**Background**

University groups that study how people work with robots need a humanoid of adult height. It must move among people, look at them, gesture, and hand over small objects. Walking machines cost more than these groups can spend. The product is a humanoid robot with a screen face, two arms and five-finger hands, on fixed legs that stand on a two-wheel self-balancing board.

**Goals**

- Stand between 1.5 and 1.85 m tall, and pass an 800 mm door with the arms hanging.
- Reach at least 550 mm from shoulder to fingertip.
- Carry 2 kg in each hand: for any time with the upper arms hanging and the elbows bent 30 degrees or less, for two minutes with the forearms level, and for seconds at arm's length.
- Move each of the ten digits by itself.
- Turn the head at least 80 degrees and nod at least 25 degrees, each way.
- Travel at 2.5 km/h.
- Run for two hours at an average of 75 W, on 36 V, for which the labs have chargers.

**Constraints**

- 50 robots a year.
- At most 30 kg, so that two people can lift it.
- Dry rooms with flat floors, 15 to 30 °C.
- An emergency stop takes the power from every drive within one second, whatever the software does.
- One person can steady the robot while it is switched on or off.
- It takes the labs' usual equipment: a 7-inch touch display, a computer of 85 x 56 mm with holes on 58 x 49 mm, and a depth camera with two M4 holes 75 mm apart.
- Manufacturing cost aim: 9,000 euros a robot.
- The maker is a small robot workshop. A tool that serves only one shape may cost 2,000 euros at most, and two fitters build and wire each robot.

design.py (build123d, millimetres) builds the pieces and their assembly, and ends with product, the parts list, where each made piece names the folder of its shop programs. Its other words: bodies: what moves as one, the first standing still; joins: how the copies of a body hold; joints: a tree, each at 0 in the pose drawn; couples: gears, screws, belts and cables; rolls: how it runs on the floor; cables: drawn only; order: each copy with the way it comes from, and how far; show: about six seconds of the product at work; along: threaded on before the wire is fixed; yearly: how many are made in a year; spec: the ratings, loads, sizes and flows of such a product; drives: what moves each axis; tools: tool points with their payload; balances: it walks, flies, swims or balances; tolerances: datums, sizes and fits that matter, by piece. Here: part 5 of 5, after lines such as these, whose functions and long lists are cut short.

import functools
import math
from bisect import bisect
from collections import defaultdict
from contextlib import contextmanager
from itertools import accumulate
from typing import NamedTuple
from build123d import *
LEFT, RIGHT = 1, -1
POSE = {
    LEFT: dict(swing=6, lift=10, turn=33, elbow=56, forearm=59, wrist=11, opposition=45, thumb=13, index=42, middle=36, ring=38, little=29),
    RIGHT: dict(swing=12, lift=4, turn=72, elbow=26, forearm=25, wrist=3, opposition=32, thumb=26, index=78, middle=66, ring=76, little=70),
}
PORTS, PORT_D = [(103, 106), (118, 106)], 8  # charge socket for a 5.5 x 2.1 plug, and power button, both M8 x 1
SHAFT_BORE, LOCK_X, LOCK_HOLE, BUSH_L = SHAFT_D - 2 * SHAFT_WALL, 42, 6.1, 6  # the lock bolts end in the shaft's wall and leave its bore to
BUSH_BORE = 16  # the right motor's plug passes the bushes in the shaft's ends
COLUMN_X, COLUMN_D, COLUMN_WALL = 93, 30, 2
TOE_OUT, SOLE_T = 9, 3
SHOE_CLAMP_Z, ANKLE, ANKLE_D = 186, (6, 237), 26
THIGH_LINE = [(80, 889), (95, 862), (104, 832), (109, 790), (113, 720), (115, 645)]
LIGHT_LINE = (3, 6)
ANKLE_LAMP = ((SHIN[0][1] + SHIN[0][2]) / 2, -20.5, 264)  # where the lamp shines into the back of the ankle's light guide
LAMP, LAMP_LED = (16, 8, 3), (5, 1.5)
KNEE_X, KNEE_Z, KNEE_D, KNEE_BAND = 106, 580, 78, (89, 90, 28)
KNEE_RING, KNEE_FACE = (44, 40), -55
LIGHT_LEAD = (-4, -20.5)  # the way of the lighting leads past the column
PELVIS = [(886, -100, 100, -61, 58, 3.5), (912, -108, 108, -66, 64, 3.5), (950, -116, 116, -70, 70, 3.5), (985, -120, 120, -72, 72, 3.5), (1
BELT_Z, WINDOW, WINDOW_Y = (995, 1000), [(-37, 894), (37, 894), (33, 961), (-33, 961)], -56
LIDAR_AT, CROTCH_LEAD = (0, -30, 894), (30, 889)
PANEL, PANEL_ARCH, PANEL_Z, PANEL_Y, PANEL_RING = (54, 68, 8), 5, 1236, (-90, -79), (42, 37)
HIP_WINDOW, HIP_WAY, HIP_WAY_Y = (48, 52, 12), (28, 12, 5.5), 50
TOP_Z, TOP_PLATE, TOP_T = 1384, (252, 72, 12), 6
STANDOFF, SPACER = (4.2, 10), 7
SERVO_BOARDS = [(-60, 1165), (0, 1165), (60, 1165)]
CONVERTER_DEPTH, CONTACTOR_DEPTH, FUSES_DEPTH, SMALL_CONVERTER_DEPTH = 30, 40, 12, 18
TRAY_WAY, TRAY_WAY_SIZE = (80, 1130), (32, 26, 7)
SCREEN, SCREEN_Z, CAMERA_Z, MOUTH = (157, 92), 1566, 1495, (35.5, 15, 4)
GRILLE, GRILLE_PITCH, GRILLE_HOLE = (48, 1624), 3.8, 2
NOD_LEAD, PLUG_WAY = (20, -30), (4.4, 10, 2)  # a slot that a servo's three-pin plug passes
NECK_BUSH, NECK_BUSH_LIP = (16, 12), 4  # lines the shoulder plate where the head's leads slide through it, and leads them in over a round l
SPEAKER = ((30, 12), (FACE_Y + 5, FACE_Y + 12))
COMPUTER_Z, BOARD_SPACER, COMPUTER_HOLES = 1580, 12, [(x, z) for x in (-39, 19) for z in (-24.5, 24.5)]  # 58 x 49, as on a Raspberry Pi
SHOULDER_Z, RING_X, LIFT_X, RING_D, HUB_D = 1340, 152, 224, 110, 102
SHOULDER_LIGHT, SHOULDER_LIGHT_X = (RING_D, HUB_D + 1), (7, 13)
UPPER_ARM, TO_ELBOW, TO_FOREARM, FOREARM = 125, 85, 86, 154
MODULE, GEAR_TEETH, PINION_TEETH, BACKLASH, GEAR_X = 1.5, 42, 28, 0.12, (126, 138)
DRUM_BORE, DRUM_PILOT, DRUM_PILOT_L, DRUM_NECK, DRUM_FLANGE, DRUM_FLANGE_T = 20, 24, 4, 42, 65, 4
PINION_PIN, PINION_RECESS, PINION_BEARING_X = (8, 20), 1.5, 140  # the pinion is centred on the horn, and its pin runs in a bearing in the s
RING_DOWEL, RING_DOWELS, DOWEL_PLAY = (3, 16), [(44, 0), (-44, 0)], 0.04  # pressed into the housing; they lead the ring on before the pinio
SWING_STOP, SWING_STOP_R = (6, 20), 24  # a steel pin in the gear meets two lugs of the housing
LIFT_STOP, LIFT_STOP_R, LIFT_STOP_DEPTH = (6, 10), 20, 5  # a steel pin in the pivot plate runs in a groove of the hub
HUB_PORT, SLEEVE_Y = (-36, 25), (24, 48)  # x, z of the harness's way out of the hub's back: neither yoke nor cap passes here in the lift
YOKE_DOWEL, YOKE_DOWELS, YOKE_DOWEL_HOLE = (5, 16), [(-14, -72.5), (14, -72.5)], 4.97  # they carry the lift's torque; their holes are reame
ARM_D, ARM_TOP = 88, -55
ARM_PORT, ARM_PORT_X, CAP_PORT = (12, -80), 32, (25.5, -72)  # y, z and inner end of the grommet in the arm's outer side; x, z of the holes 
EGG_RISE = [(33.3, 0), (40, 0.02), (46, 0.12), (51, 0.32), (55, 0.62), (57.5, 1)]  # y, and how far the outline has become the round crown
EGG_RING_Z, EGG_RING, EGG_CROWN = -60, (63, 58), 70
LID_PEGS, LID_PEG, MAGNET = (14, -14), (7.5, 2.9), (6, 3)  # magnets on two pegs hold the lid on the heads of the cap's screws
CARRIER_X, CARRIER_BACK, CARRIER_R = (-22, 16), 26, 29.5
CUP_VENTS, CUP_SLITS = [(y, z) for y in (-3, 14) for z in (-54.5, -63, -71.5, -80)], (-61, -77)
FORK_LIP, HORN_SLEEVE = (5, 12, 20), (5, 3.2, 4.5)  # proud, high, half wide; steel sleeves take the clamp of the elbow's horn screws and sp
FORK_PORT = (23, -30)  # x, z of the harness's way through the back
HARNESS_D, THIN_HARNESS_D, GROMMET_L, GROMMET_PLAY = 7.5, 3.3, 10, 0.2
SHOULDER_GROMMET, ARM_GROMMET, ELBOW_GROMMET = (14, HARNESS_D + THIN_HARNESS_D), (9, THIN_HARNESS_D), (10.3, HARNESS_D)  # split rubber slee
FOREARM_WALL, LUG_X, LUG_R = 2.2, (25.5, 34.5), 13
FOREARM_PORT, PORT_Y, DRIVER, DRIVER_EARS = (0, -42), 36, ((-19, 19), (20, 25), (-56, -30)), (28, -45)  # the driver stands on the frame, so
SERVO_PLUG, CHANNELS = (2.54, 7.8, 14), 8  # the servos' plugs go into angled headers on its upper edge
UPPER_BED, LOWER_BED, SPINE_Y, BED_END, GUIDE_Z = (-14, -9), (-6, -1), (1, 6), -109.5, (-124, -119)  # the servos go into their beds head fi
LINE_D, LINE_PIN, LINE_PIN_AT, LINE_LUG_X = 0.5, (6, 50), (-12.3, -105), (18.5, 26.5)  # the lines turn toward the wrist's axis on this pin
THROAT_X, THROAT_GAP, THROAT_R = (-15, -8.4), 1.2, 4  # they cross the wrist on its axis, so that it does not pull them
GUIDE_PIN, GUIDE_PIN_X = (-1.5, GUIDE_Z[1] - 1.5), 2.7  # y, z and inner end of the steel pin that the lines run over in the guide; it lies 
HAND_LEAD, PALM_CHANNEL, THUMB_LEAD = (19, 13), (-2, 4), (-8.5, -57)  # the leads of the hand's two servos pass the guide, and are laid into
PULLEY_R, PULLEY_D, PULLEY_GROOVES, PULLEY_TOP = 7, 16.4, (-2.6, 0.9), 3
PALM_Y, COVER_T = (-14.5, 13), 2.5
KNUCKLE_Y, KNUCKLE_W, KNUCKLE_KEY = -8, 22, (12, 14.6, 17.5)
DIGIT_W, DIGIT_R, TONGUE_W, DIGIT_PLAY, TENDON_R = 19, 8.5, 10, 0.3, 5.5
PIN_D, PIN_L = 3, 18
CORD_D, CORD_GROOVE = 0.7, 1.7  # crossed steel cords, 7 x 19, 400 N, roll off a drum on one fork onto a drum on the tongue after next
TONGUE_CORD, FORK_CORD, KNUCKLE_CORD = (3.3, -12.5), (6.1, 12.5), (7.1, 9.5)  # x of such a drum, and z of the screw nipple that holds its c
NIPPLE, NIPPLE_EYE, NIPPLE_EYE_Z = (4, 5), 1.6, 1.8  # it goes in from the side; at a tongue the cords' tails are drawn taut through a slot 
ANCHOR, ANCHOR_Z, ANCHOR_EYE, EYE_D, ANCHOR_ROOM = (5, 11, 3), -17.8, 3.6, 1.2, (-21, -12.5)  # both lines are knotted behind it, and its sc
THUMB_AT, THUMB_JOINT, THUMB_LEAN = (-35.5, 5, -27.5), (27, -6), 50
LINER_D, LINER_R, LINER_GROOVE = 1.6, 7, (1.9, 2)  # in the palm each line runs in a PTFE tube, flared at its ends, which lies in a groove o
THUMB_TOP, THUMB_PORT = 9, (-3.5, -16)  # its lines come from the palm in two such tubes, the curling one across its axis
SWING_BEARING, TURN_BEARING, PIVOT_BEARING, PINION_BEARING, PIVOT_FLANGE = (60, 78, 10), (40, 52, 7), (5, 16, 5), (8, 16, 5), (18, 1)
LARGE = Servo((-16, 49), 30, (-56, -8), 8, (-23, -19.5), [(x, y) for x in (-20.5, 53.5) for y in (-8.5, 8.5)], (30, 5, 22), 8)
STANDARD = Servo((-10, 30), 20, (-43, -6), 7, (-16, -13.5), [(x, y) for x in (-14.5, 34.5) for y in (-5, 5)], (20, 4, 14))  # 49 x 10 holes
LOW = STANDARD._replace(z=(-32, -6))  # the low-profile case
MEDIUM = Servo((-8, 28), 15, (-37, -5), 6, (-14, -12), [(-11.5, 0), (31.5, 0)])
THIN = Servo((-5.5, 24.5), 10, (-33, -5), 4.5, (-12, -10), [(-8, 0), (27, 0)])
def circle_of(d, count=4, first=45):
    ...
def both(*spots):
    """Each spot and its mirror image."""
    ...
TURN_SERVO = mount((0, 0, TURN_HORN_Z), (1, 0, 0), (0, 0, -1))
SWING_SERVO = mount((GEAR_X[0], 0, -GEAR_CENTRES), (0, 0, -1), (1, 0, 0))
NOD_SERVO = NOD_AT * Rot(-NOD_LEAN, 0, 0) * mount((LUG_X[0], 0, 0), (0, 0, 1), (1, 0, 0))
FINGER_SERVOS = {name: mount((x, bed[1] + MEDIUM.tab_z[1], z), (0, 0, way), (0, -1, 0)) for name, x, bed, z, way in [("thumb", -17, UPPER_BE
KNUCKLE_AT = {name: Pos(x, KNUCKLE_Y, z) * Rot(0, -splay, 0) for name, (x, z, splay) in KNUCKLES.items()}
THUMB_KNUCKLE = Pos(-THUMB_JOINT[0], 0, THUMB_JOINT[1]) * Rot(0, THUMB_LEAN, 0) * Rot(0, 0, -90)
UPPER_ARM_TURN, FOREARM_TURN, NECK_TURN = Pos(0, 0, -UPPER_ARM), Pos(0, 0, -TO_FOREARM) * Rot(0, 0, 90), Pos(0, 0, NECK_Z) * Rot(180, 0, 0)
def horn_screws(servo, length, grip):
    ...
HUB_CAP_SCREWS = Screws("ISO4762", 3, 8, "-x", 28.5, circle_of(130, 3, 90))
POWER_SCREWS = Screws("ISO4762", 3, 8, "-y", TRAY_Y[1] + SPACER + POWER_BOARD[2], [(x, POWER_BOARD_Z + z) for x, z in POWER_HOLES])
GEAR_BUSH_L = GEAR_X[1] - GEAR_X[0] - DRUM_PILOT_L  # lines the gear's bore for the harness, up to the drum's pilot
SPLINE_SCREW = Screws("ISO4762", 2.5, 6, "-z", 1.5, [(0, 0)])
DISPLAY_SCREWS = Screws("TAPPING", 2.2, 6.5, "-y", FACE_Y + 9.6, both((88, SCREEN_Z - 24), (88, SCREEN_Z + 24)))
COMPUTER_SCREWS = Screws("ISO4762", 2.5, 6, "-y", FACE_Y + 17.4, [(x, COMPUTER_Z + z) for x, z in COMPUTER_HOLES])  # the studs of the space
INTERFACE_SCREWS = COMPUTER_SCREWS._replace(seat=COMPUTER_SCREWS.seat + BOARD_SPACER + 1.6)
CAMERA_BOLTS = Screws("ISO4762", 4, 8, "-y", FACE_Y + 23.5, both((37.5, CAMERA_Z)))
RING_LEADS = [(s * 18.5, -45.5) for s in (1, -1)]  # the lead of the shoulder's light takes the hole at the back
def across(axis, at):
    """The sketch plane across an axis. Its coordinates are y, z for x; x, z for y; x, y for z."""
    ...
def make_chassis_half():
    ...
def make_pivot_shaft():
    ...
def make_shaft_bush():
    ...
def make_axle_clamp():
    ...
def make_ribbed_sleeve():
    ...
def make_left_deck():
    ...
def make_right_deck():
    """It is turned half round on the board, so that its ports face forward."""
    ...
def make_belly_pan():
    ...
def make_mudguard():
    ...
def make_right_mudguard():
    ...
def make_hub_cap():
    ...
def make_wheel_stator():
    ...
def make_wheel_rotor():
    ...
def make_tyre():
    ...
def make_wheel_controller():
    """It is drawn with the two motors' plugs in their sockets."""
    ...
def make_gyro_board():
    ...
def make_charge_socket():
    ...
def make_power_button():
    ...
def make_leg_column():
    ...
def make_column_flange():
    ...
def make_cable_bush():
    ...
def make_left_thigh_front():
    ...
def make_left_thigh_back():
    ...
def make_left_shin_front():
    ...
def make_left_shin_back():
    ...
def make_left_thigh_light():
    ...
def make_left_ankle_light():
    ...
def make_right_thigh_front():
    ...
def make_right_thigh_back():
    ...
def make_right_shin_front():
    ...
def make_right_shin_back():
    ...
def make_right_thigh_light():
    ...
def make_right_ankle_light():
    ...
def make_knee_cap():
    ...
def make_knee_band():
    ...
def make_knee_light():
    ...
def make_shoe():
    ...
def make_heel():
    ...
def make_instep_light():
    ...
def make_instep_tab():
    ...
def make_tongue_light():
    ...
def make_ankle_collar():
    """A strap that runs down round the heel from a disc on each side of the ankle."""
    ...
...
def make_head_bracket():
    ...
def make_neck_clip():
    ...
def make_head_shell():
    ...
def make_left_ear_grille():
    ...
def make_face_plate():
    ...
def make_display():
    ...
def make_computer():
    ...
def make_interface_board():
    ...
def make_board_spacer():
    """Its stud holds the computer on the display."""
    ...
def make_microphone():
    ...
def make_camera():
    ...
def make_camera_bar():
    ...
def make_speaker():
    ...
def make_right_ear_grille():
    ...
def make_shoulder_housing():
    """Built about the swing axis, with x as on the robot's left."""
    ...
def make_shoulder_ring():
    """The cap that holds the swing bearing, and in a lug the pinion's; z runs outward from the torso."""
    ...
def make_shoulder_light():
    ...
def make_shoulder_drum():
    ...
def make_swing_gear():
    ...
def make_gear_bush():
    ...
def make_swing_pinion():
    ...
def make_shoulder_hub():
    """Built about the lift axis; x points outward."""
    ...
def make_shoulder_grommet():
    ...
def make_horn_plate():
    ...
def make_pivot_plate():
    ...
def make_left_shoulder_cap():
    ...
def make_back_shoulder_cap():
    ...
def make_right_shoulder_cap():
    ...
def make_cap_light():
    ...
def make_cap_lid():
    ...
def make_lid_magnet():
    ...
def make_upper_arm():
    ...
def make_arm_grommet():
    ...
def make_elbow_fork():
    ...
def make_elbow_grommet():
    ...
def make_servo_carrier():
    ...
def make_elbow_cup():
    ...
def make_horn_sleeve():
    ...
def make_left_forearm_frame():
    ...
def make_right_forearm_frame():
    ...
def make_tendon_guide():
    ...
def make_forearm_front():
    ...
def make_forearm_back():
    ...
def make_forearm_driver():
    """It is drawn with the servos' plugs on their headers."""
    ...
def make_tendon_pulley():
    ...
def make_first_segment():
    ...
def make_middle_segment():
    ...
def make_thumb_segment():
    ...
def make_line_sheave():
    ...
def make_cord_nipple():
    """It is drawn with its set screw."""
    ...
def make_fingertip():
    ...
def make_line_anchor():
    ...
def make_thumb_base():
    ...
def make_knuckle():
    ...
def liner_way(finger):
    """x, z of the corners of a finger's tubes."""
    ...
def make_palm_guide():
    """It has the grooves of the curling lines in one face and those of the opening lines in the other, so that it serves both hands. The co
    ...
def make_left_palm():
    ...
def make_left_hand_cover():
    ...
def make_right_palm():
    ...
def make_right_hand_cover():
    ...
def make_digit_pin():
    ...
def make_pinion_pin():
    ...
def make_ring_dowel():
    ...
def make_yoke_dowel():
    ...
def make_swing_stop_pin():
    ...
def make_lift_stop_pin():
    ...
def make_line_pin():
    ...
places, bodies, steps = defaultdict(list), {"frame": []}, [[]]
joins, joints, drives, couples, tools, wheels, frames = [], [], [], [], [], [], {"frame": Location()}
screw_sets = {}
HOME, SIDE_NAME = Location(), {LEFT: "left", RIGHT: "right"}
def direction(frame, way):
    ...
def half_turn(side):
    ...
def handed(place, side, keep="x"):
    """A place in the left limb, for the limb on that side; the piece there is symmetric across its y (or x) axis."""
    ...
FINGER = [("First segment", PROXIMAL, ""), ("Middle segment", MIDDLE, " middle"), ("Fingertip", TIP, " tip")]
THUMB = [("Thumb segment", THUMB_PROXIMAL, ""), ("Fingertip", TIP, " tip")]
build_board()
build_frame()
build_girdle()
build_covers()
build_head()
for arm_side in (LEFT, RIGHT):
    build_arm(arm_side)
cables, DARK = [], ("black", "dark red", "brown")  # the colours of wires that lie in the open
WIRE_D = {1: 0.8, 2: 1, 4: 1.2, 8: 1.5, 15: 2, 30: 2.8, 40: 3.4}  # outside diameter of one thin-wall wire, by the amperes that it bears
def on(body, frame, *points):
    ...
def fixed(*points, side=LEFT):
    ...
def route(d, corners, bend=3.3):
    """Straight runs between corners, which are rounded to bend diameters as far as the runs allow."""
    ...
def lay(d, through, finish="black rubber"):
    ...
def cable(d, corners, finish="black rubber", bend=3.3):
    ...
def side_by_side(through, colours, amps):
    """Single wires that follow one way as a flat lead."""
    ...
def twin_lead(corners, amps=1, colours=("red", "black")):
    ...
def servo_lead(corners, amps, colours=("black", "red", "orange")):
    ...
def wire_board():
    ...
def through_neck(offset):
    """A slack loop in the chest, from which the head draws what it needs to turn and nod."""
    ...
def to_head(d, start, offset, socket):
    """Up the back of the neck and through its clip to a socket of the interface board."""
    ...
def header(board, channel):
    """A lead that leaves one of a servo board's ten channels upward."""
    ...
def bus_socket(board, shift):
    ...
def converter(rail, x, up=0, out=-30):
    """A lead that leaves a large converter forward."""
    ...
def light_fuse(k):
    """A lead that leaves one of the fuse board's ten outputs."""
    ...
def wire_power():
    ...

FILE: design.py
def wire_torso():
    y = POWER_SCREWS.seat + 2
    for board in (RIGHT, 0):  # the servo boards' bus
        (x, z), (next_x, _) = SERVO_BOARDS[board + 1 : board + 3]
        cable(1.6, fixed((x + 16, y, z - 19), (x + 16, y, z - 28), (next_x + 8, y, z - 28), (next_x + 8, y, z - 19)))
    to_head(2, [*bus_socket(RIGHT, -3), *fixed((-16, 50, 1200), (-8, 40, 1270))], (-2.6, 0), 1)
    x, y, z = LIDAR_AT
    to_head(2, fixed((x, y + 19.3, z + 12), (x, HIP_WAY_Y, z + 12), (x, HIP_WAY_Y, 1020), (x, -40, 1026), (x, -40, 1245), (-4, 16, 1278)), (-1.2, 2.4), 0)
    servo_lead([*header(0, 8), *fixed((12, 36, 1268)), *on("frame", NECK_TURN * TURN_SERVO, (20, 0, -100), (20, 0, STANDARD.z[0]))], 4)
    servo_lead([*header(0, 6), *fixed((6, 38, 1270)), *through_neck((1.2, 2.4)), *on("head turn", frames["head turn"] * NOD_SERVO, *((NOD_LEAD[0], y, NOD_LEAD[1]) for y in (-56, -STANDARD.width / 2)))], 4)
    lamp = PANEL_Z - sum(PANEL_RING) / 4
    twin_lead([*light_fuse(9), *fixed((0, -60, lamp), (0, PANEL_Y[0] + 2, lamp))])
    belt, (x, z), skin_y = sum(BELT_Z) / 2, CROTCH_LEAD, PELVIS[-1][4] - 1.4
    for k, s in enumerate((1, -1)):
        twin_lead([*light_fuse(k), *fixed((-26, -48, 1028), (-26, s * 56, 1024), (-3, s * 66.8, 1015), (0, s * 66.8, belt), (0, s * skin_y, belt))])
    twin_lead([*light_fuse(2), *fixed((3, -HIP_WAY_Y, 1016), (3, -HIP_WAY_Y, 975), (x, -46, 955), (x, -46, z), (x, -59.5, z))])
    head, back, z = frames["head nod"], DISPLAY_SCREWS.seat, COMPUTER_Z
    cable(1.5, on("head nod", head, (-55, back, z - 10), (-55, back + 14, z - 10), (-37, back + 14, z - 10), (-37, COMPUTER_SCREWS.seat, z - 10)))
    cable(3, on("head nod", head, (30, back + 5, CAMERA_Z + 14), (30, back + 5, 1530), (64, back + 15, 1538), (64, back + 15, z - 18), (45, back + 15, z - 18)))
    for x, top in both(GRILLE):
        twin_lead(on("head nod", head, (x, SPEAKER[1][1], top), (x, back + 28, top), (x / 3, back + 28, z + 14), (x / 3, INTERFACE_SCREWS.seat, z + 14)))


def wire_leg(s):
    """The lamps of a leg are looped one to the next: thigh, knee, shin, shoe."""
    x, y = COLUMN_X + LIGHT_LEAD[0], LIGHT_LEAD[1]
    foot, ring_r = Pos(s * COLUMN_X, 0, 0) * Rot(0, 0, s * TOE_OUT), sum(KNEE_RING) / 4
    lamp = lambda up: (ANKLE_LAMP[0], ANKLE_LAMP[1] + LAMP_LED[1] + LAMP[2] / 2, ANKLE_LAMP[2] + up)
    knee = lambda way: [(x, y, KNEE_Z + way * (ring_r + 3)), (KNEE_X, -34, KNEE_Z + way * ring_r), (KNEE_X, KNEE_FACE + 2, KNEE_Z + way * ring_r)]
    supply = [(9, -HIP_WAY_Y, 1016), (9, -HIP_WAY_Y, 975), (22, -44, 968), (66, -43, 964), (x, y, 950)]
    line_x, line_z = THIGH_LINE[-2]
    twin_lead([*light_fuse(3 + (s == LEFT)), *fixed(*supply, (x, y, line_z + 30), (line_x, -36, line_z), (line_x, -53.1, line_z), side=s)])
    twin_lead(fixed((line_x, -52.7, line_z - 5), (line_x, -36, line_z - 5), (x, y, line_z - 35), *knee(1), side=s))
    twin_lead(fixed(*knee(-1)[::-1], (x, y, 310), lamp(24), lamp(LAMP[0] / 2), side=s))
    down = fixed(lamp(-LAMP[0] / 2), lamp(-16), side=s)
    twin_lead([*down, *on("frame", foot, (-2, -18.5, 232), (0, -20, 215), (0, -32, 202), (0, -32, SHOE_CLAMP_Z + 6))])


# The harness's outer loops: behind the upper arm, in its frame, long enough for the whole of lift and turn; and across the elbow, in the frames of fork and forearm
ARM_LOOP = {LEFT: [(60, 112, -30), (88, 100, -192)], RIGHT: [(0, 125, -70), (32, 160, -205)]}
ELBOW_LOOP = {LEFT: [(27, -35, -47), (-19, -59, -67), (-81, -33, -98)], RIGHT: [(24, -38, -28), (13, -36, -74), (57, -74, -125)]}
FOREARM_LOOP = {LEFT: [(-50, 90, -10), (0, 96, -42)], RIGHT: [(20, 89, -12), (0, 80, -42)]}


def wire_arm(s):
    side = SIDE_NAME[s]
    swing, lift, turn, elbow, forearm = (f"{side} {joint}" for joint in ("swing", "lift", "turn", "elbow", "forearm"))
    base, hub, arm = Pos(0, 0, SHOULDER_Z) * half_turn(s), frames[swing] * half_turn(s), frames[lift] * half_turn(s)
    channel = lambda k: header(s, 4.5 + s * (2 * k - 4.5))
    over_tray = fixed((32, -34, 1268), (32, 32, 1268), side=s)
    into_drum = lambda y, z: [*fixed((68, 30 + y, SHOULDER_Z - 14 + z), (92, s * y, SHOULDER_Z + z), side=s), *on("frame", base, (GEAR_X[0], y, z))]
    port = lambda u, w, *ys: on(swing, hub, *((HUB_PORT[0] + u, s * y, HUB_PORT[1] + w) for y in ys))
    through_hub = lambda y, z, u, w: [*into_drum(y, z), *on(swing, hub, (-69, y, z), (-50, y, z + 20)), *port(u, w, SLEEVE_Y[0] - 10, SLEEVE_Y[0])]
    servo_lead([*channel(3), *fixed((63, 34, 1250), (63, 0, 1250), side=s), *on("frame", base * SWING_SERVO, (37.5, 0, LARGE.z[0]))], 8)
    servo_lead([*channel(2), *into_drum(0, -3), *on(swing, hub, (-LARGE.x[1], 0, -3))], 8)
    thick, thin = -THIN_HARNESS_D / 2, HARNESS_D / 2  # where the two sleeves lie in the grommet
    x, y = RING_LEADS[0]
    twin_lead([*light_fuse(5 + (s == LEFT)), *fixed((-50, -44, 1196)), *over_tray, *on("frame", base, (100, s * 34, -56), (144, s * 28, -52), (144, s * x, y), (RING_X + 10, s * x, y), (RING_X + 10, s * x, y - 3.2))])
    # The thick sleeve holds the elbow servo's lead, and the forearm driver's supply and bus
    fork = on(turn, frames[turn], *((FORK_PORT[0], CARRIER_BACK + y, FORK_PORT[1]) for y in (35, GROMMET_L + 1, -1, -16)), *ELBOW_LOOP[s])
    socket = on(forearm, frames[forearm], *FOREARM_LOOP[s], (FOREARM_PORT[0], PORT_Y, FOREARM_PORT[1]))
    upper = route(HARNESS_D, [*port(thick, 0, SLEEVE_Y[0], SLEEVE_Y[1] + 1, SLEEVE_Y[1] + 30), *on(lift, frames[lift], *((s * u, v, w) for u, v, w in ARM_LOOP[s])), *fork[:3]], 8)
    lower = route(HARNESS_D, [*fork[2:], *socket], 8)
    lay(HARNESS_D, upper + lower[1:])
    lay(5, route(5, [*converter(f"{side}_hand", 21, 10, -34), *over_tray, *through_hub(0, 2, thick, -1)]) + upper[1:] + lower[1:])
    lay(1.6, route(1.6, [*bus_socket(s, 3), *fixed((56, 50, 1240), side=s), *through_hub(-3, 5, thick - 2, 1)]) + upper[1:] + lower[1:])
    z = FORK_PORT[1] + 2
    to_elbow = route(2, [fork[2], *on(turn, frames[turn], (FORK_PORT[0], CARRIER_BACK - 4, FORK_PORT[1]), (18.5, 2, z), (18.5, -9, z), (18.5, -9, LARGE.x[1] - TO_ELBOW))])
    side_by_side(route(3, [*channel(1), *through_hub(-3.3, 2, thick, 2)]) + upper[1:-1] + to_elbow, DARK, 8)
    back = [(body, at, -way) for body, at, way in lower[:6:-1]]  # the forearm servo's lead comes back from the driver
    body, at, way = back[-1]
    z = CUP_SLITS[0]
    lay(2.6, back[:-1] + route(2.6, [(body, at), (body, at + way * 12), *on(elbow, frames[elbow], (0, -66, z), (0, -30, z), (-s * 22, -24, z - 2), (-s * 22, 0, z - 2), (-s * STANDARD.width / 2, 0, z - 2))]))
    # The thin one holds the leads of the upper arm's servo and of the cap lights
    y, z = ARM_PORT
    inside, x = (20, y + 4, z), ARM_PORT_X + GROMMET_L + 10
    sleeve = route(THIN_HARNESS_D, [*port(thin, 0, SLEEVE_Y[0], SLEEVE_Y[1] + 22), *on(lift, arm, (20, s * 80, -20), (x - 3, s * 52, z + 6), (x, y, z), (ARM_PORT_X - 3, y, z), inside)], 3.05)
    lay(THIN_HARNESS_D, sleeve)
    to_servo = route(2.6, on(lift, arm, inside, (13, y + 7.5, z), (2, y + 7.5, z), (2, STANDARD.width / 2, z)))
    lay(2.6, route(2.6, [*channel(0), *through_hub(4.2, 2, thin, 0)]) + sleeve[1:] + to_servo[1:])
    (x, z), r, crown = CAP_PORT, sum(EGG_RING) / 4, EGG_RISE[-1][0] - 2
    from_fuse = route(WIRE_D[1], [*light_fuse(7 + (s == LEFT)), *fixed((-50, -44, 1200)), *over_tray, *through_hub(3, 5, thin, 0)], 3.8)
    for face in (LEFT, RIGHT):
        to_cap = route(WIRE_D[1], on(lift, arm, inside, (16, 15, ARM_TOP - 9), (x, face * 4, ARM_TOP - 9), (x, face * 20, z), (x, face * 38, z), (r, face * 46, EGG_RING_Z), (r, face * crown, EGG_RING_Z)), 3.8)
        side_by_side(from_fuse + sleeve[1:-1] + to_cap, ("red", "black"), 1)


def wire_hand(s):
    side = SIDE_NAME[s]
    forearm, wrist = f"{side} forearm", f"{side} wrist"
    in_forearm = lambda *points: on(forearm, frames[forearm], *((s * x, y, z) for x, y, z in points))
    in_palm = lambda *points: on(wrist, frames[wrist], *((s * x, y, z) for x, y, z in points))
    (pitch, width, length), front, top = SERVO_PLUG, DRIVER[1][0], DRIVER[2][1]
    plug = lambda k: [(pitch * (k - (CHANNELS - 1) / 2), front + width / 2, top + length + up) for up in (6, 0)]
    for k, place in enumerate(FINGER_SERVOS.values()):  # each lead leaves the end of its case, and climbs under the driver to its plug
        (x, y, z), (u, _, high) = (place * Pos(MEDIUM.x[0], 0, MEDIUM.z[0] + 3)).position, plug(k)[0]
        turn = [(x, y, z - 7), (x, front - 2, z - 7)] if y < front else [(x, y, z + 4), (x, front - 2, z + 11)]
        servo_lead(in_forearm((x, y, z), *turn, (u, front - 2, top), (u, front - 3, high), *plug(k)), 2)
    (u, v), x, floor, (thumb_x, thumb_z) = HAND_LEAD, sum(PALM_CHANNEL) / 2, PALM_Y[0] + 2.2, THUMB_LEAD
    to_wrist = [(x, 4, 24), (x, 4, -LOW.x[0])]
    to_thumb = [(x, -2, 26), (x, floor, 15), (x, floor, -35), (x, 0.3, -35), (-2, 0.3, -44), (thumb_x + 0.5, 0.3, thumb_z), (thumb_x + 0.5, 4, thumb_z), (THUMB_AT[0] + THIN.x[1], 4, thumb_z)]
    for way, end, amps in ((1, to_wrist, 4), (-1, to_thumb, 2)):
        slack = [*plug(6 - (way > 0))[::-1], (22, front - 2 + way, plug(0)[0][2])]
        servo_lead([*in_forearm(*slack, (22, front - 2 + way, -78), (u, v + 2 * way, -105), (u, v + 2 * way, GUIDE_Z[0] - 2)), *in_palm(*end)], amps, DARK)
    for k, (finger, place) in enumerate(FINGER_SERVOS.items()):
        for line in (0, 1):
            tendon(s, finger, place, line, sum(THROAT_X) / 2 + 0.55 * (2 * k + line - 4.5), in_forearm, in_palm)
        cords(s, finger)


def round_pin(before, centre, r, after, way):
    """The corners of a taut line that runs down past a pin of radius r, on the plus side (way 1) or the minus side."""
    def tangent(p, end):
        y, z = way * (p[0] - centre[0]), p[1] - centre[1]
        return (math.atan2(y, z) + math.pi / 2) % math.tau - math.pi / 2 + end * math.acos(r / math.hypot(y, z))

    first, last = tangent(before, 1), tangent(after, -1)
    count = math.ceil(max(last - first - 0.02, 0) / 0.7)
    angles = [first + (k + 0.5) * (last - first) / count for k in range(count)]
    return [(centre[0] + way * r * math.sin(a) / math.cos(angles[0] - first), centre[1] + r * math.cos(a) / math.cos(angles[0] - first)) for a in angles]


def digit(s, finger):
    """The body and frame of a digit's first fork, and its segments."""
    side = SIDE_NAME[s]
    if finger == "thumb":
        return f"{side} opposition", frames[f"{side} opposition"] * THUMB_KNUCKLE, THUMB
    return f"{side} wrist", frames[f"{side} wrist"] * handed(KNUCKLE_AT[finger], s, "y"), FINGER


def wound(links, frame, xs, first, last):
    """A line or cord round a hinge between two links, from one angle to another: 0 lies toward the wrist, 90 on the palm's side."""
    count, way, through = math.ceil(abs(last - first) / 75), math.copysign(1, last - first), []
    for k in range(count + 1):
        a, x = math.radians(first + (last - first) * k / count), xs[0] + (xs[1] - xs[0]) * k / count
        through.append((links[2 * k > count], (frame * Pos(x, TENDON_R * math.sin(a), TENDON_R * math.cos(a))).position, Vector(direction(frame, (0, way * math.cos(a), -way * math.sin(a))))))
    return through


def hinges(s, finger):
    """The two links of each of a digit's hinges, the first one's frame there, and the second one's length."""
    body, frame, chain = digit(s, finger)
    for _, length, ending in chain:
        name = f"{SIDE_NAME[s]} {finger}{ending}"
        yield (body, name), frame, length
        body, frame = name, frames[name] * Pos(0, 0, -length)


def cords(s, finger):
    """A crossed pair makes a hinge turn as far as the one before it. Both its drums are part of the links that hold it, so nothing slides; the cord on the palm's side has a full turn to pay out."""
    chain, angle, r = list(hinges(s, finger)), POSE[s][finger], CORD_D / 2
    for k, ((near, first, length), (far, second, _)) in enumerate(zip(chain, chain[1:])):
        (x, z), side = (FORK_CORD, -1) if k == len(chain) - 2 else (KNUCKLE_CORD, 1)
        (u, w), tip, cross = TONGUE_CORD, frames[far[1]], math.degrees(math.asin(2 * TENDON_R / length))
        start, end = (math.degrees(math.acos(TENDON_R / (abs(v) - NIPPLE[0] / 2))) for v in (z, w))
        for way in (1, -1):
            lane, turns = way * r, [360 * (way == v) for v in (1, -1)]
            lay(CORD_D, [
                *route(CORD_D, on(near[0], first, (side * x, lane, z + 1), (side * x, lane, z - NIPPLE[0] / 2))),
                *wound(near, first, (side * x - lane, side * x + r), way * start, way * (90 + cross) + turns[0] - angle),
                *wound(far, second, (side * u + lane, side * u - r), -way * (90 - cross), -way * (180 - end) + turns[1] - angle),
                *route(CORD_D, on(far[1], tip, (side * u, -lane, w + NIPPLE[0] / 2), (side * u, -lane, w - 3.5))),
            ], "steel")


def liner(s, finger, way, in_palm):
    """The corners of a line's PTFE tube: from the wrist's throat to the thumb's base, or through the palm's guide to a knuckle."""
    if finger == "thumb":
        (body, frame, _), x, (y, z) = digit(s, finger), THROAT_X[0] + 1.2, THUMB_PORT
        z -= way * (LINER_D / 2 + 0.1)
        return [*in_palm((x + 0.8 * way, y + 1.5, z + 8), (x + 0.8 * way, y, z), (-LUG_X[0] - 4, y, z)), *on(body, frame, *((0, way * TENDON_R, v) for v in (29 + 4 * way, 11)))]
    (x, top), *rest = liner_way(finger)
    y = KNUCKLE_Y + way * TENDON_R
    return in_palm((x, 0.9 * y, top + 2), (x, y, top - 1), *((u, y, w) for u, w in rest))


def tendon(s, finger, place, line, lane, in_forearm, in_palm):
    """Braided line. Line 0 straightens a digit and line 1 curls it; both are knotted at the pulley, where they have a full turn to pay out, and behind the tip's anchor."""
    side = SIDE_NAME[s]
    name, way = f"{side} {finger}", 2 * line - 1
    x, y, z = place.position
    y, edge, throat = y - PULLEY_GROOVES[line], GUIDE_PIN, (0, -FOREARM)
    top = (x, z + PULLEY_R + 0.001)
    spare = [(x + way * u, y - 0.1 * LINE_D * (8 - k), z + w) for k, (w, u) in enumerate(circle_of(2 * PULLEY_R / math.cos(math.pi / 8), 8, 22.5))]
    turn = spare + [(u, y, w) for u, w in (top, *round_pin(top, (x, z), PULLEY_R, (lane, GUIDE_Z[1]), way))]
    wrap, start = on(f"{name} pulley", frames[f"{side} forearm"], *((s * u, v, w) for u, v, w in turn[:-1])), turn[-1]
    over_pin = [(lane + (start[0] - lane) * (w - GUIDE_Z[1]) / (start[2] - GUIDE_Z[1]), v, w) for v, w in round_pin(start[1:], LINE_PIN_AT, LINE_PIN[0] / 2 + LINE_D, (edge[0], edge[1] + 2), -1)]
    over_edge = [(lane, v, w) for v, w in round_pin(over_pin[-1][1:], edge, PIN_D / 2 + LINE_D, throat, 1)]
    tube, angle, r = liner(s, finger, way, in_palm), POSE[s][finger], LINE_D / 2
    cable(LINER_D, tube, "white plastic", LINER_R / LINER_D)
    through = route(LINE_D, [*wrap, *in_forearm(start, *over_pin, *over_edge), *in_palm((lane, 0, 0.5), (lane, -0.4, -4))]) + route(LINER_D, tube, LINER_R / LINER_D)
    for links, frame, _ in hinges(s, finger):
        through += wound(links, frame, (-way * r, r), 90 * way, 90 * way + 360 * line - angle)
    tip, eye = links[1], way * ANCHOR_EYE
    lay(LINE_D, through + route(LINE_D, on(tip, frames[tip], (0, eye, ANCHOR_Z + ANCHOR[2]), (0, eye, ANCHOR_Z))), "white plastic")


wire_board()
wire_power()
wire_torso()
for each_side in (LEFT, RIGHT):
    wire_leg(each_side)
    wire_arm(each_side)
    wire_hand(each_side)

# ---------------------------------------------------------------- product

WHITE, BLACK, BLUE, LIGHT, BARE = "#f2f1f3 paint", "#2b2c2e paint", "#1fa9cf paint", "#25c4ea plastic", "aluminium"
MADE = [
    ("PA12", WHITE, ["Left deck", "Right deck", "Belly pan", "Mudguard", "Right mudguard", "Hub cap", "Shoe", "Heel", "Left shin front", "Left shin back", "Right shin front", "Right shin back", "Left thigh front", "Left thigh back", "Right thigh front", "Right thigh back", "Belly cover", "Chest cover", "Lower back cover", "Upper back cover", "Head shell", "Face plate", "Left shoulder cap", "Right shoulder cap", "Back shoulder cap", "Cap lid", "Forearm front", "Forearm back"]),
    ("PA12", "#f2f1f3 plastic", ["Neck base", "Turn cap", "Shoulder housing", "Shoulder hub", "Upper arm", "Neck post", "Head bracket", "Left forearm frame", "Right forearm frame", "Tendon pulley", "Left palm", "Right palm", "Left hand cover", "Right hand cover", "Palm guide", "Knuckle", "First segment", "Middle segment", "Fingertip", "Thumb base", "Thumb segment", "Battery strap"]),
    ("PA12", BLACK, ["Pelvis front", "Pelvis back", "Knee cap", "Knee band", "Ankle collar", "Instep tab", "Chest panel", "Left ear grille", "Right ear grille", "Shoulder ring", "Elbow fork", "Elbow cup"]),
    ("PA12", "#d6d5d8 paint", ["Ribbed sleeve"]),
    ("PA12", BLUE, ["Servo carrier"]),
    ("PETG", "#e8e8e8 plastic", ["Camera bar"]),
    ("PA12", "black plastic", ["Tendon guide", "Back handle"]),
    ("acetal (POM)", "white plastic", ["Line sheave"]),
    ("resin", LIGHT, ["Left ankle light", "Right ankle light", "Instep light", "Tongue light"]),
    ("acrylic", "#141517 plastic", ["Lidar window"]),
    ("rubber", "black rubber", ["Sole", "Battery pad"]),
    ("aluminium A356", BARE, ["Chassis half"]),
    ("aluminium 6061-T6", BARE, ["Hip plate", "Shoulder plate", "Horn plate", "Pivot plate", "Turn hub", "Shoulder drum"]),
    ("aluminium 5052-H32", BARE, ["Electronics tray"]),
    ("aluminium 6063-T6", BARE, ["Torso post"]),
    ("stainless steel 304", "steel", ["Line anchor"]),
    ("aluminium 7075-T6", "dark grey anodised aluminium", ["Swing gear", "Swing pinion"]),
    ("mild steel S235", "dark grey paint", ["Leg column", "Column flange"]),
    ("mild steel S235", "zinc steel", ["Pivot shaft", "Axle clamp"]),
    ("FR4", "green plastic", ["Power board"]),
]


def female(screws, start, end):
    """The tapped holes that a set of screws finds in a bought unit."""
    axis, pitch = screws.way[1], {2.5: 0.45, 3: 0.5, 4: 0.7}[screws.d]
    at = lambda p, depth: list(across(axis, screws.along(depth)).from_local_coords(tuple(p)))
    return [{"male": False, "d": screws.d, "pitch": pitch, "from": at(p, start), "to": at(p, end)} for p in screws.spots]


def unit(name, grams, finish="black plastic", material="ABS", threads=None):
    return {"bought": name, "grams": grams, "finish": finish, "material": material, **({"threads": threads} if threads else {})}


def servo_unit(kind, name, size, grams):
    threads = female(horn_screws(size, 8, 0), 0, size.horn[1]) if size.horn else female(SPLINE_SCREW, 1.5, 8)
    return {f"{kind} servo": unit(name, grams[0], material="aluminium 6061-T6"), f"{kind} servo output": unit(name, grams[1], BARE, "aluminium 7075-T6", threads)}


def bearing_unit(kind, name, grams):
    return {f"{kind} bearing {ring} ring": unit(name, g, "steel", "bearing steel 100Cr6") for ring, g in zip(("outer", "inner"), grams)}


HUB_MOTOR = "hub motor wheel 36 V 350 W with Hall sensors and tyre"
STOP = "latching stop button 16 mm, 2 NC, with nut"
pieces = {
    **{name: {"folder": name.lower().replace(" ", "_"), "material": material, "finish": finish} for material, finish, names in MADE for name in names},
    **{name: {"bought": f"{s.standard} {'' if s.standard == 'TAPPING' else 'M'}{s.d:g}x{s.length:g}"} for name, s in screw_sets.items()},
    **{f"Spring washer M{d}": unit(f"conical spring lock washer DIN 6796 M{d}", grams, "blackened steel", "spring steel") for d, grams in ((3, 0.14), (4, 0.38))},
    "Pivot insert": {"bought": "INSERT M5x6"},
    "Long pivot insert": {"bought": "INSERT M5x8"},
    "Lid magnet": {"bought": "MAGNET {}x{}".format(*MAGNET)},
    "Line pin": unit("hardened dowel pin ISO 8734 {} x {}".format(*LINE_PIN), 11, "steel", "bearing steel 100Cr6"),
    "Hub insert": {"bought": "INSERT M4x8"},
    "Pinion pin": unit("ground steel pin {} f7 x {}".format(*PINION_PIN), 8, "steel", "hardened shaft steel"),
    "Ring dowel": {"bought": "ISO2338 {}x{}".format(*RING_DOWEL)},
    "Yoke dowel": {"bought": "ISO2338 {}x{}".format(*YOKE_DOWEL)},
    "Swing stop pin": {"bought": "ISO2338 {}x{}".format(*SWING_STOP)},
    "Lift stop pin": {"bought": "ISO2338 {}x{}".format(*LIFT_STOP)},
    "Standoff": {"bought": f"STANDOFF M3x{STANDOFF[1]}"},
    "Horn sleeve": unit("steel compression limiter {} x {} x {} for M3".format(*HORN_SLEEVE), 0.4, "zinc steel", "mild steel S235"),
    "Board spacer": unit(f"hexagon spacer M2.5 x {BOARD_SPACER}, male and female", 2, "brass", "brass C360", [{"male": male, "d": 2.5, "pitch": 0.45, "from": [0, 0, a], "to": [0, 0, b]} for male, a, b in ((True, 0, -COMPUTER_SCREWS.length), (False, BOARD_SPACER, BOARD_SPACER - 7))]),
    "Pinion bearing outer ring": {"bought": "BEARING 688"},
    "Pinion bearing inner ring": {"bought": "BEARING 688"},
    "Digit pin": unit(f"knurled steel pin {PIN_D} x {PIN_L}, knurl at one end, for plastics", 1, "steel", "stainless steel 303"),
    "Cord nipple": unit("screw nipple {} x {} for cords to 1.5, with set screw M2.5".format(*NIPPLE), 0.4, "steel", "stainless steel 303"),
    "Pivot bearing outer ring": {"bought": "BEARING 625"},
    "Pivot bearing inner ring": {"bought": "BEARING 625"},
    **bearing_unit("Flanged", "flanged ball bearing F625-ZZ 5 x 16 x 5", (4, 1.5)),
    **bearing_unit("Swing", "thin four-point contact ball bearing 60 x 78 x 10", (62, 42)),
    **bearing_unit("Turn", "thin four-point contact ball bearing 40 x 52 x 7", (20, 13)),
    **servo_unit("Large", "large servo 12 V 16.2 N m 270 degrees with horn", LARGE, (152, 14)),
    **servo_unit("Strong", "brushless standard servo 12 V 8.2 N m with horn", STANDARD, (78, 6)),
    **servo_unit("Standard", "standard servo 7.4 V 2.5 N m with horn", STANDARD, (56, 6)),
    **servo_unit("Wrist", "brushless low-profile servo 7.4 V 4 A 3.3 N m with horn", LOW, (54, 6)),
    **servo_unit("Finger", "mid-size servo 7.4 V 1.35 N m 270 degrees", MEDIUM, (36, 2)),
    **servo_unit("Thin", "thin servo 7.4 V 1 N m", THIN, (21, 2)),
    "Wheel stator": unit(HUB_MOTOR, 1500, "steel", "steel C45"),
    "Wheel rotor": unit(HUB_MOTOR, 1200, "#77787a paint", "aluminium A380", female(HUB_CAP_SCREWS, 3.5, 11)),
    "Tyre": unit(HUB_MOTOR, 600, "#323232 rubber", "rubber"),
    "Battery": unit("lithium-ion battery 36 V 4.5 Ah, 45 A continuous, with protection board, thermistor and outputs fused at 30 A and 40 A", 820, "blue plastic"),
    "Wheel controller": unit("balancing controller 36 V 2 x 15 A with halt input, on its heat sink plate", 260, "blue plastic", "aluminium 6061-T6"),
    "Gyro board": unit("inertial sensor board 5 V", 8, "blue plastic"),
    "Charge socket": {"bought": "JACK 5.5x2.1"},
    "Power button": unit("push button M8 36 V 0.5 A", 5, "#6a6a6c paint", "stainless steel 304", [{"male": True, "d": PORT_D, "pitch": 1, "from": [0, 0, 0], "to": [0, 0, -8]}]),
    "Port nut": {"bought": "ISO4035 M8x1"},
    "Cable bush": unit("nylon cable bush 22 x 18 x 6", 1, material="PA6"),

    "Gear bush": unit(f"nylon cable bush {DRUM_PILOT} x {DRUM_BORE} x {GEAR_BUSH_L}", 1, material="PA6"),
    "Shaft bush": unit(f"flanged nylon cable bush {SHAFT_BORE} x {BUSH_BORE} x {BUSH_L}", 1, material="PA6"),
    "Neck bush": unit("flanged nylon cable bush {} x {} x {} with rounded mouth".format(*NECK_BUSH, TOP_T), 1, material="PA6"),
    "Way grommet": unit("rubber edge grommet for a cut-out {} x {}".format(*TRAY_WAY_SIZE), 1, "black rubber", "rubber"),
    "Neck clip": unit("nylon P-clip 8 mm", 1, material="PA6"),
    **{name: unit("split rubber cable grommet {:g} x {:g} x {:g}".format(*size, length), 1, "black rubber", "rubber") for name, size, length in (("Shoulder grommet", SHOULDER_GROMMET, SLEEVE_Y[1] - SLEEVE_Y[0]), ("Arm grommet", ARM_GROMMET, GROMMET_L), ("Elbow grommet", ELBOW_GROMMET, GROMMET_L))},
    "Slot nut": unit("slot nut M4 for slot 6", 3, "zinc steel", "mild steel S235", [{"male": False, "d": 4, "pitch": 0.7, "from": [0, -0.6, 0], "to": [0, -5.6, 0]}]),
    "Servo board": unit("ten-channel servo driver board 5 to 27 V, 10 A a channel, 30 A in all, with current sensing and stop input", 30),
    "Forearm driver": unit("eight-channel servo driver 7.4 V 0.5 W, 5 A a channel, 24 A in all, with angled headers, bus input and current sensing", 14),
    "Contactor": unit("sealed DC contactor 60 V 50 A, coil 36 V 1.2 W, with auxiliary contact", 95),
    "Light fuse board": unit("distribution board 12 V with ten resettable 0.5 A fuses", 18),
    "Arm converter": unit("DC converter 36 V to 12 V 30 A", 150, BARE, "aluminium 6063-T6"),
    "Servo converter": unit("DC converter 36 V to 7.4 V 30 A", 150, BARE, "aluminium 6063-T6"),
    "Computer converter": unit("DC converter 36 V to 5 V 5 A", 45, BARE, "aluminium 6063-T6"),
    "Stop button": unit(STOP, 22, "red plastic", threads=[{"male": True, "d": 16, "pitch": 1, "from": [0, 0, 0], "to": [0, 0, -28]}]),
    "Stop nut": unit("panel nut M16x1", 3, "zinc steel", "mild steel S235", [{"male": False, "d": 16, "pitch": 1, "from": [0, 0, 0], "to": [0, 0, 3]}]),
    "Lidar": unit("scanning lidar 5 V 1 W", 47),
    "Display": unit("7-inch touch display 1024 x 600, 5 V 2.5 W", 230, "#101112 plastic", "glass", female(COMPUTER_SCREWS, 1.6, 7.5)),
    "Computer": unit("single-board computer 5 V 8 W with fan cooler and card", 75, "green plastic"),
    "Interface board": unit("interface board 5 V 5 A for the 40-pin header, with 2 x 1 W amplifier", 25),
    "Microphone": unit("USB microphone", 4),
    "Camera": unit("stereo depth camera 5 V 3 W, 75 mm base", 61, "#141517 paint", "aluminium 6061-T6", female(CAMERA_BOLTS, 3, 10)),
    "Speaker": unit("speaker 30 x 12, 8 ohm 1 W", 6),
    **{name: unit("LED strip 12 V 3 W a metre in a PVC sheath, {} x {}".format(*size), grams, LIGHT, "PVC") for name, size, grams in (("Belt light", (5, 2.4), 5), ("Crotch light", (4, 1.8), 1), ("Left thigh light", LIGHT_LINE, 6), ("Right thigh light", LIGHT_LINE, 6))},
    "Light module": unit("LED module 12 V 0.3 W", 2, "white plastic"),
    **{name: unit(f"LED ring {size[0]} mm 12 V 0.5 W", grams, LIGHT, "PC") for name, size, grams in (("Shoulder light", SHOULDER_LIGHT, 9), ("Cap light", EGG_RING, 2), ("Knee light", KNEE_RING, 1), ("Chest light", PANEL_RING, 1))},
}


def copies(name, piece):
    return [place * piece for place in places[name]]


def pose(side, **angles):
    return {f"{SIDE_NAME[side]} {joint}": angle - POSE[side][joint] for joint, angle in angles.items()}


OFFER = dict(swing=70, lift=32, elbow=25, forearm=-60, wrist=-15)
OPEN, GRIP = (dict(index=a, middle=a, ring=a, little=a, thumb=a / 4) for a in (3, 52))

if __name__ == "__main__":
    assembly = Compound(children=[
        *copies("Pivot shaft", make_pivot_shaft()),  # Pivot shaft
        *copies("Ribbed sleeve", make_ribbed_sleeve()),  # Ribbed sleeve
        *copies("Chassis half", make_chassis_half()),  # Chassis half
        *copies("Shaft bush", make_shaft_bush()),  # Shaft bush
        *copies("Gyro board", make_gyro_board()),  # Gyro board
        *copies("Wheel controller", make_wheel_controller()),  # Wheel controller
        *copies("Battery pad", make_battery_pad()),  # Battery pad
        *copies("Battery", make_battery()),  # Battery
        *copies("Battery strap", make_battery_strap()),  # Battery strap
        *copies("Wheel stator", make_wheel_stator()),  # Wheel stator
        *copies("Wheel rotor", make_wheel_rotor()),  # Wheel rotor
        *copies("Tyre", make_tyre()),  # Tyre
        *copies("Axle clamp", make_axle_clamp()),  # Axle clamp
        *copies("Hub cap", make_hub_cap()),  # Hub cap
        *copies("Left deck", make_left_deck()),  # Left deck
        *copies("Mudguard", make_mudguard()),  # Mudguard
        *copies("Right mudguard", make_right_mudguard()),  # Right mudguard
        *copies("Belly pan", make_belly_pan()),  # Belly pan
        *copies("Sole", make_sole()),  # Sole
        *copies("Right deck", make_right_deck()),  # Right deck
        *copies("Charge socket", make_charge_socket()),  # Charge socket
        *copies("Port nut", make_port_nut()),  # Port nut
        *copies("Power button", make_power_button()),  # Power button
        *copies("Leg column", make_leg_column()),  # Leg column
        *copies("Column flange", make_column_flange()),  # Column flange
        *copies("Cable bush", make_cable_bush()),  # Cable bush
        *copies("Hip plate", make_hip_plate()),  # Hip plate
        *copies("Torso post", make_torso_post()),  # Torso post
        *copies("Slot nut", make_slot_nut()),  # Slot nut
        *copies("Electronics tray", make_electronics_tray()),  # Electronics tray
        *copies("Standoff", make_standoff()),  # Standoff
        *copies("Way grommet", make_way_grommet()),  # Way grommet
        *copies("Power board", make_power_board()),  # Power board
        *copies("Servo board", make_servo_board()),  # Servo board
        *copies("Arm converter", make_converter()),  # Arm converter
        *copies("Servo converter", make_converter()),  # Servo converter
        *copies("Computer converter", side_unit(SMALL_CONVERTER_DEPTH)),  # Computer converter
        *copies("Contactor", make_contactor()),  # Contactor
        *copies("Light fuse board", side_unit(FUSES_DEPTH)),  # Light fuse board
        *copies("Shoulder plate", make_shoulder_plate()),  # Shoulder plate
        *copies("Neck bush", make_neck_bush()),  # Neck bush
        *copies("Neck base", make_neck_base()),  # Neck base
        *copies("Standard servo", servo_case(STANDARD)),  # Standard servo
        *copies("Standard servo output", servo_output(STANDARD)),  # Standard servo output
        *copies("Turn cap", make_turn_cap()),  # Turn cap
        *copies("Turn bearing outer ring", bearing_ring(TURN_BEARING, True)),  # Turn bearing outer ring
        *copies("Turn bearing inner ring", bearing_ring(TURN_BEARING, False)),  # Turn bearing inner ring
        *copies("Turn hub", make_turn_hub()),  # Turn hub
        *copies("Shoulder housing", make_shoulder_housing()),  # Shoulder housing
        *copies("Ring dowel", make_ring_dowel()),  # Ring dowel
        *copies("Large servo", servo_case(LARGE)),  # Large servo
        *copies("Large servo output", servo_output(LARGE)),  # Large servo output
        *copies("Swing pinion", make_swing_pinion()),  # Swing pinion
        *copies("Pinion pin", make_pinion_pin()),  # Pinion pin
        *copies("Pinion bearing outer ring", bearing_ring(PINION_BEARING, True)),  # Pinion bearing outer ring
        *copies("Pinion bearing inner ring", bearing_ring(PINION_BEARING, False)),  # Pinion bearing inner ring
        *copies("Shoulder ring", make_shoulder_ring()),  # Shoulder ring
        *copies("Shoulder light", make_shoulder_light()),  # Shoulder light
        *copies("Swing bearing outer ring", bearing_ring(SWING_BEARING, True)),  # Swing bearing outer ring
        *copies("Swing bearing inner ring", bearing_ring(SWING_BEARING, False)),  # Swing bearing inner ring
        *copies("Shoulder drum", make_shoulder_drum()),  # Shoulder drum
        *copies("Shoulder hub", make_shoulder_hub()),  # Shoulder hub
        *copies("Hub insert", make_insert(4, 8)),  # Hub insert
        *copies("Long pivot insert", make_insert(5, 8)),  # Long pivot insert
        *copies("Shoulder grommet", make_shoulder_grommet()),  # Shoulder grommet
        *copies("Swing gear", make_swing_gear()),  # Swing gear
        *copies("Swing stop pin", make_swing_stop_pin()),  # Swing stop pin
        *copies("Gear bush", make_gear_bush()),  # Gear bush
        *copies("Pelvis front", make_pelvis_front()),  # Pelvis front
        *copies("Lidar window", make_lidar_window()),  # Lidar window
        *copies("Crotch light", make_crotch_light()),  # Crotch light
        *copies("Belt light", make_belt_light()),  # Belt light
        *copies("Lidar", make_lidar()),  # Lidar
        *copies("Pelvis back", make_pelvis_back()),  # Pelvis back
        *copies("Shoe", make_shoe()),  # Shoe
        *copies("Instep light", make_instep_light()),  # Instep light
        *copies("Instep tab", make_instep_tab()),  # Instep tab
        *copies("Tongue light", make_tongue_light()),  # Tongue light
        *copies("Light module", make_light_module()),  # Light module
        *copies("Heel", make_heel()),  # Heel
        *copies("Left shin front", make_left_shin_front()),  # Left shin front
        *copies("Left ankle light", make_left_ankle_light()),  # Left ankle light
        *copies("Left shin back", make_left_shin_back()),  # Left shin back
        *copies("Left thigh front", make_left_thigh_front()),  # Left thigh front
        *copies("Left thigh light", make_left_thigh_light()),  # Left thigh light
        *copies("Left thigh back", make_left_thigh_back()),  # Left thigh back
        *copies("Ankle collar", make_ankle_collar()),  # Ankle collar
        *copies("Knee cap", make_knee_cap()),  # Knee cap
        *copies("Knee light", make_knee_light()),  # Knee light
        *copies("Knee band", make_knee_band()),  # Knee band
        *copies("Right shin front", make_right_shin_front()),  # Right shin front
        *copies("Right ankle light", make_right_ankle_light()),  # Right ankle light
        *copies("Right shin back", make_right_shin_back()),  # Right shin back
        *copies("Right thigh front", make_right_thigh_front()),  # Right thigh front
        *copies("Right thigh light", make_right_thigh_light()),  # Right thigh light
        *copies("Right thigh back", make_right_thigh_back()),  # Right thigh back
        *copies("Belly cover", make_belly_cover()),  # Belly cover
        *copies("Chest panel", make_chest_panel()),  # Chest panel
        *copies("Chest light", make_chest_light()),  # Chest light
        *copies("Lower back cover", make_lower_back_cover()),  # Lower back cover
        *copies("Stop button", make_stop_button()),  # Stop button
        *copies("Stop nut", make_stop_nut()),  # Stop nut
        *copies("Chest cover", make_chest_cover()),  # Chest cover
        *copies("Upper back cover", make_upper_back_cover()),  # Upper back cover
        *copies("Back handle", make_back_handle()),  # Back handle
        *copies("Neck post", make_neck_post()),  # Neck post
        *copies("Pivot insert", make_insert(5, 6)),  # Pivot insert
        *copies("Head bracket", make_head_bracket()),  # Head bracket
        *copies("Neck clip", make_neck_clip()),  # Neck clip
        *copies("Flanged bearing outer ring", make_flanged_bearing_outer_ring()),  # Flanged bearing outer ring
        *copies("Flanged bearing inner ring", bearing_ring(PIVOT_BEARING, False)),  # Flanged bearing inner ring
        *copies("Head shell", make_head_shell()),  # Head shell
        *copies("Left ear grille", make_left_ear_grille()),  # Left ear grille
        *copies("Right ear grille", make_right_ear_grille()),  # Right ear grille
        *copies("Face plate", make_face_plate()),  # Face plate
        *copies("Speaker", make_speaker()),  # Speaker
        *copies("Camera", make_camera()),  # Camera
        *copies("Camera bar", make_camera_bar()),  # Camera bar
        *copies("Display", make_display()),  # Display
        *copies("Computer", make_computer()),  # Computer
        *copies("Board spacer", make_board_spacer()),  # Board spacer
        *copies("Interface board", make_interface_board()),  # Interface board
        *copies("Microphone", make_microphone()),  # Microphone
        *copies("Upper arm", make_upper_arm()),  # Upper arm
        *copies("Arm grommet", make_arm_grommet()),  # Arm grommet
        *copies("Strong servo", servo_case(STANDARD)),  # Strong servo
        *copies("Strong servo output", servo_output(STANDARD)),  # Strong servo output
        *copies("Horn plate", make_horn_plate()),  # Horn plate
        *copies("Yoke dowel", make_yoke_dowel()),  # Yoke dowel
        *copies("Pivot plate", make_pivot_plate()),  # Pivot plate
        *copies("Lift stop pin", make_lift_stop_pin()),  # Lift stop pin
        *copies("Pivot bearing outer ring", bearing_ring(PIVOT_BEARING, True)),  # Pivot bearing outer ring
        *copies("Pivot bearing inner ring", bearing_ring(PIVOT_BEARING, False)),  # Pivot bearing inner ring
        *copies("Elbow fork", make_elbow_fork()),  # Elbow fork
        *copies("Elbow grommet", make_elbow_grommet()),  # Elbow grommet
        *copies("Servo carrier", make_servo_carrier()),  # Servo carrier
        *copies("Elbow cup", make_elbow_cup()),  # Elbow cup
        *copies("Horn sleeve", make_horn_sleeve()),  # Horn sleeve
        *copies("Left forearm frame", make_left_forearm_frame()),  # Left forearm frame
        *copies("Finger servo", servo_case(MEDIUM)),  # Finger servo
        *copies("Finger servo output", servo_output(MEDIUM)),  # Finger servo output
        *copies("Tendon pulley", make_tendon_pulley()),  # Tendon pulley
        *copies("Line pin", make_line_pin()),  # Line pin
        *copies("Tendon guide", make_tendon_guide()),  # Tendon guide
        *copies("Left palm", make_left_palm()),  # Left palm
        *copies("Wrist servo", servo_case(LOW)),  # Wrist servo
        *copies("Wrist servo output", servo_output(LOW)),  # Wrist servo output
        *copies("Thin servo", servo_case(THIN)),  # Thin servo
        *copies("Thin servo output", servo_output(THIN)),  # Thin servo output
        *copies("Knuckle", make_knuckle()),  # Knuckle
        *copies("Cord nipple", make_cord_nipple()),  # Cord nipple
        *copies("Line sheave", make_line_sheave()),  # Line sheave
        *copies("Palm guide", make_palm_guide()),  # Palm guide
        *copies("First segment", make_first_segment()),  # First segment
        *copies("Digit pin", make_digit_pin()),  # Digit pin
        *copies("Middle segment", make_middle_segment()),  # Middle segment
        *copies("Fingertip", make_fingertip()),  # Fingertip
        *copies("Line anchor", make_line_anchor()),  # Line anchor
        *copies("Left hand cover", make_left_hand_cover()),  # Left hand cover
        *copies("Thumb base", make_thumb_base()),  # Thumb base
        *copies("Thumb segment", make_thumb_segment()),  # Thumb segment
        *copies("Forearm front", make_forearm_front()),  # Forearm front
        *copies("Forearm back", make_forearm_back()),  # Forearm back
        *copies("Forearm driver", make_forearm_driver()),  # Forearm driver
        *copies("Left shoulder cap", make_left_shoulder_cap()),  # Left shoulder cap
        *copies("Cap light", make_cap_light()),  # Cap light
        *copies("Cap lid", make_cap_lid()),  # Cap lid
        *copies("Lid magnet", make_lid_magnet()),  # Lid magnet
        *copies("Right shoulder cap", make_right_shoulder_cap()),  # Right shoulder cap
        *copies("Back shoulder cap", make_back_shoulder_cap()),  # Back shoulder cap
        *copies("Right forearm frame", make_right_forearm_frame()),  # Right forearm frame
        *copies("Right palm", make_right_palm()),  # Right palm
        *copies("Right hand cover", make_right_hand_cover()),  # Right hand cover
        *copies("Spring washer M3", make_spring_washer(3)),  # Spring washer M3
        *copies("Spring washer M4", make_spring_washer(4)),  # Spring washer M4
        *copies("Cap screw M6x10", screw(screw_sets["Cap screw M6x10"])),  # Cap screw M6x10
        *copies("Cap screw M3x8", screw(screw_sets["Cap screw M3x8"])),  # Cap screw M3x8
        *copies("Cap screw M4x8", screw(screw_sets["Cap screw M4x8"])),  # Cap screw M4x8
        *copies("Cap screw M6x20", screw(screw_sets["Cap screw M6x20"])),  # Cap screw M6x20
        *copies("Tapping screw 3.5x13", screw(screw_sets["Tapping screw 3.5x13"])),  # Tapping screw 3.5x13
        *copies("Cap screw M6x16", screw(screw_sets["Cap screw M6x16"])),  # Cap screw M6x16
        *copies("Cap screw M5x20", screw(screw_sets["Cap screw M5x20"])),  # Cap screw M5x20
        *copies("Cap screw M6x14", screw(screw_sets["Cap screw M6x14"])),  # Cap screw M6x14
        *copies("Tapping screw 2.9x9.5", screw(screw_sets["Tapping screw 2.9x9.5"])),  # Tapping screw 2.9x9.5
        *copies("Cap screw M4x10", screw(screw_sets["Cap screw M4x10"])),  # Cap screw M4x10
        *copies("Tapping screw 3.5x16", screw(screw_sets["Tapping screw 3.5x16"])),  # Tapping screw 3.5x16
        *copies("Tapping screw 2.9x13", screw(screw_sets["Tapping screw 2.9x13"])),  # Tapping screw 2.9x13
        *copies("Button screw M3x16", screw(screw_sets["Button screw M3x16"])),  # Button screw M3x16
        *copies("Cap screw M3x6", screw(screw_sets["Cap screw M3x6"])),  # Cap screw M3x6
        *copies("Cap screw M4x20", screw(screw_sets["Cap screw M4x20"])),  # Cap screw M4x20
        *copies("Cap screw M4x16", screw(screw_sets["Cap screw M4x16"])),  # Cap screw M4x16
        *copies("Tapping screw 2.2x6.5", screw(screw_sets["Tapping screw 2.2x6.5"])),  # Tapping screw 2.2x6.5
        *copies("Tapping screw 3.5x22", screw(screw_sets["Tapping screw 3.5x22"])),  # Tapping screw 3.5x22
        *copies("Button screw M5x10", screw(screw_sets["Button screw M5x10"])),  # Button screw M5x10
        *copies("Cap screw M2.5x6", screw(screw_sets["Cap screw M2.5x6"])),  # Cap screw M2.5x6
        *copies("Button screw M3x10", screw(screw_sets["Button screw M3x10"])),  # Button screw M3x10
        *copies("Cap screw M2.5x10", screw(screw_sets["Cap screw M2.5x10"])),  # Cap screw M2.5x10
        *copies("Tapping screw 2.9x6.5", screw(screw_sets["Tapping screw 2.9x6.5"])),  # Tapping screw 2.9x6.5
        *copies("Tapping screw 2.2x9.5", screw(screw_sets["Tapping screw 2.2x9.5"])),  # Tapping screw 2.2x9.5
        *copies("Tapping screw 2.9x16", screw(screw_sets["Tapping screw 2.9x16"])),  # Tapping screw 2.9x16
        *copies("Cap screw M3x10", screw(screw_sets["Cap screw M3x10"])),  # Cap screw M3x10
        *copies("Button screw M5x12", screw(screw_sets["Button screw M5x12"])),  # Button screw M5x12
        *copies("Cap screw M4x12", screw(screw_sets["Cap screw M4x12"])),  # Cap screw M4x12
    ])

product = {
    "name": "Pib.Pro humanoid robot on a self-balancing board",
    "yearly": 50,
    "pieces": pieces,
    "bodies": bodies,
    "joins": joins,
    "joints": joints,
    "couples": couples,
    "drives": drives,
    "tools": tools,
    "balances": True,  # it has no stand: it is held by its handle while it is switched on, off or stopped, and is laid on its back to charge
    "rolls": {"along": [0, -1, 0], "wheels": wheels},
    "cables": cables,
    "tolerances": {"together": [["Horn plate", "Upper arm"]]},
    "order": steps[0],
    "show": [
        {"move": {"roll": 300, "head turn": -35, **pose(RIGHT, swing=55, lift=40, turn=-10, elbow=95, forearm=-70, opposition=5, **OPEN)}, "seconds": 1.8},
        {"move": {"head nod": -12, **pose(RIGHT, turn=-45, wrist=-25), **pose(LEFT, swing=35, turn=5, elbow=55, forearm=0, opposition=40, **OPEN)}, "seconds": 0.8},
        {"move": pose(RIGHT, turn=5, wrist=15), "seconds": 0.6},
        {"move": {"head turn": 10, "head nod": 18, **pose(RIGHT, swing=35, lift=8, turn=5, elbow=55, forearm=0, wrist=0, opposition=40)}, "seconds": 1.2},
        {"move": {**pose(LEFT, **GRIP), **pose(RIGHT, **GRIP)}, "seconds": 0.8},
        {"move": {"roll": 0, "head turn": 0, "head nod": 0, **pose(LEFT, **OFFER), **pose(RIGHT, **OFFER)}, "seconds": 1.6},
    ],
    "spec": {"grams": 26000, "size": [595, None, 1655], "volts": 36, "watts": 75, "run_hours": 2},
}
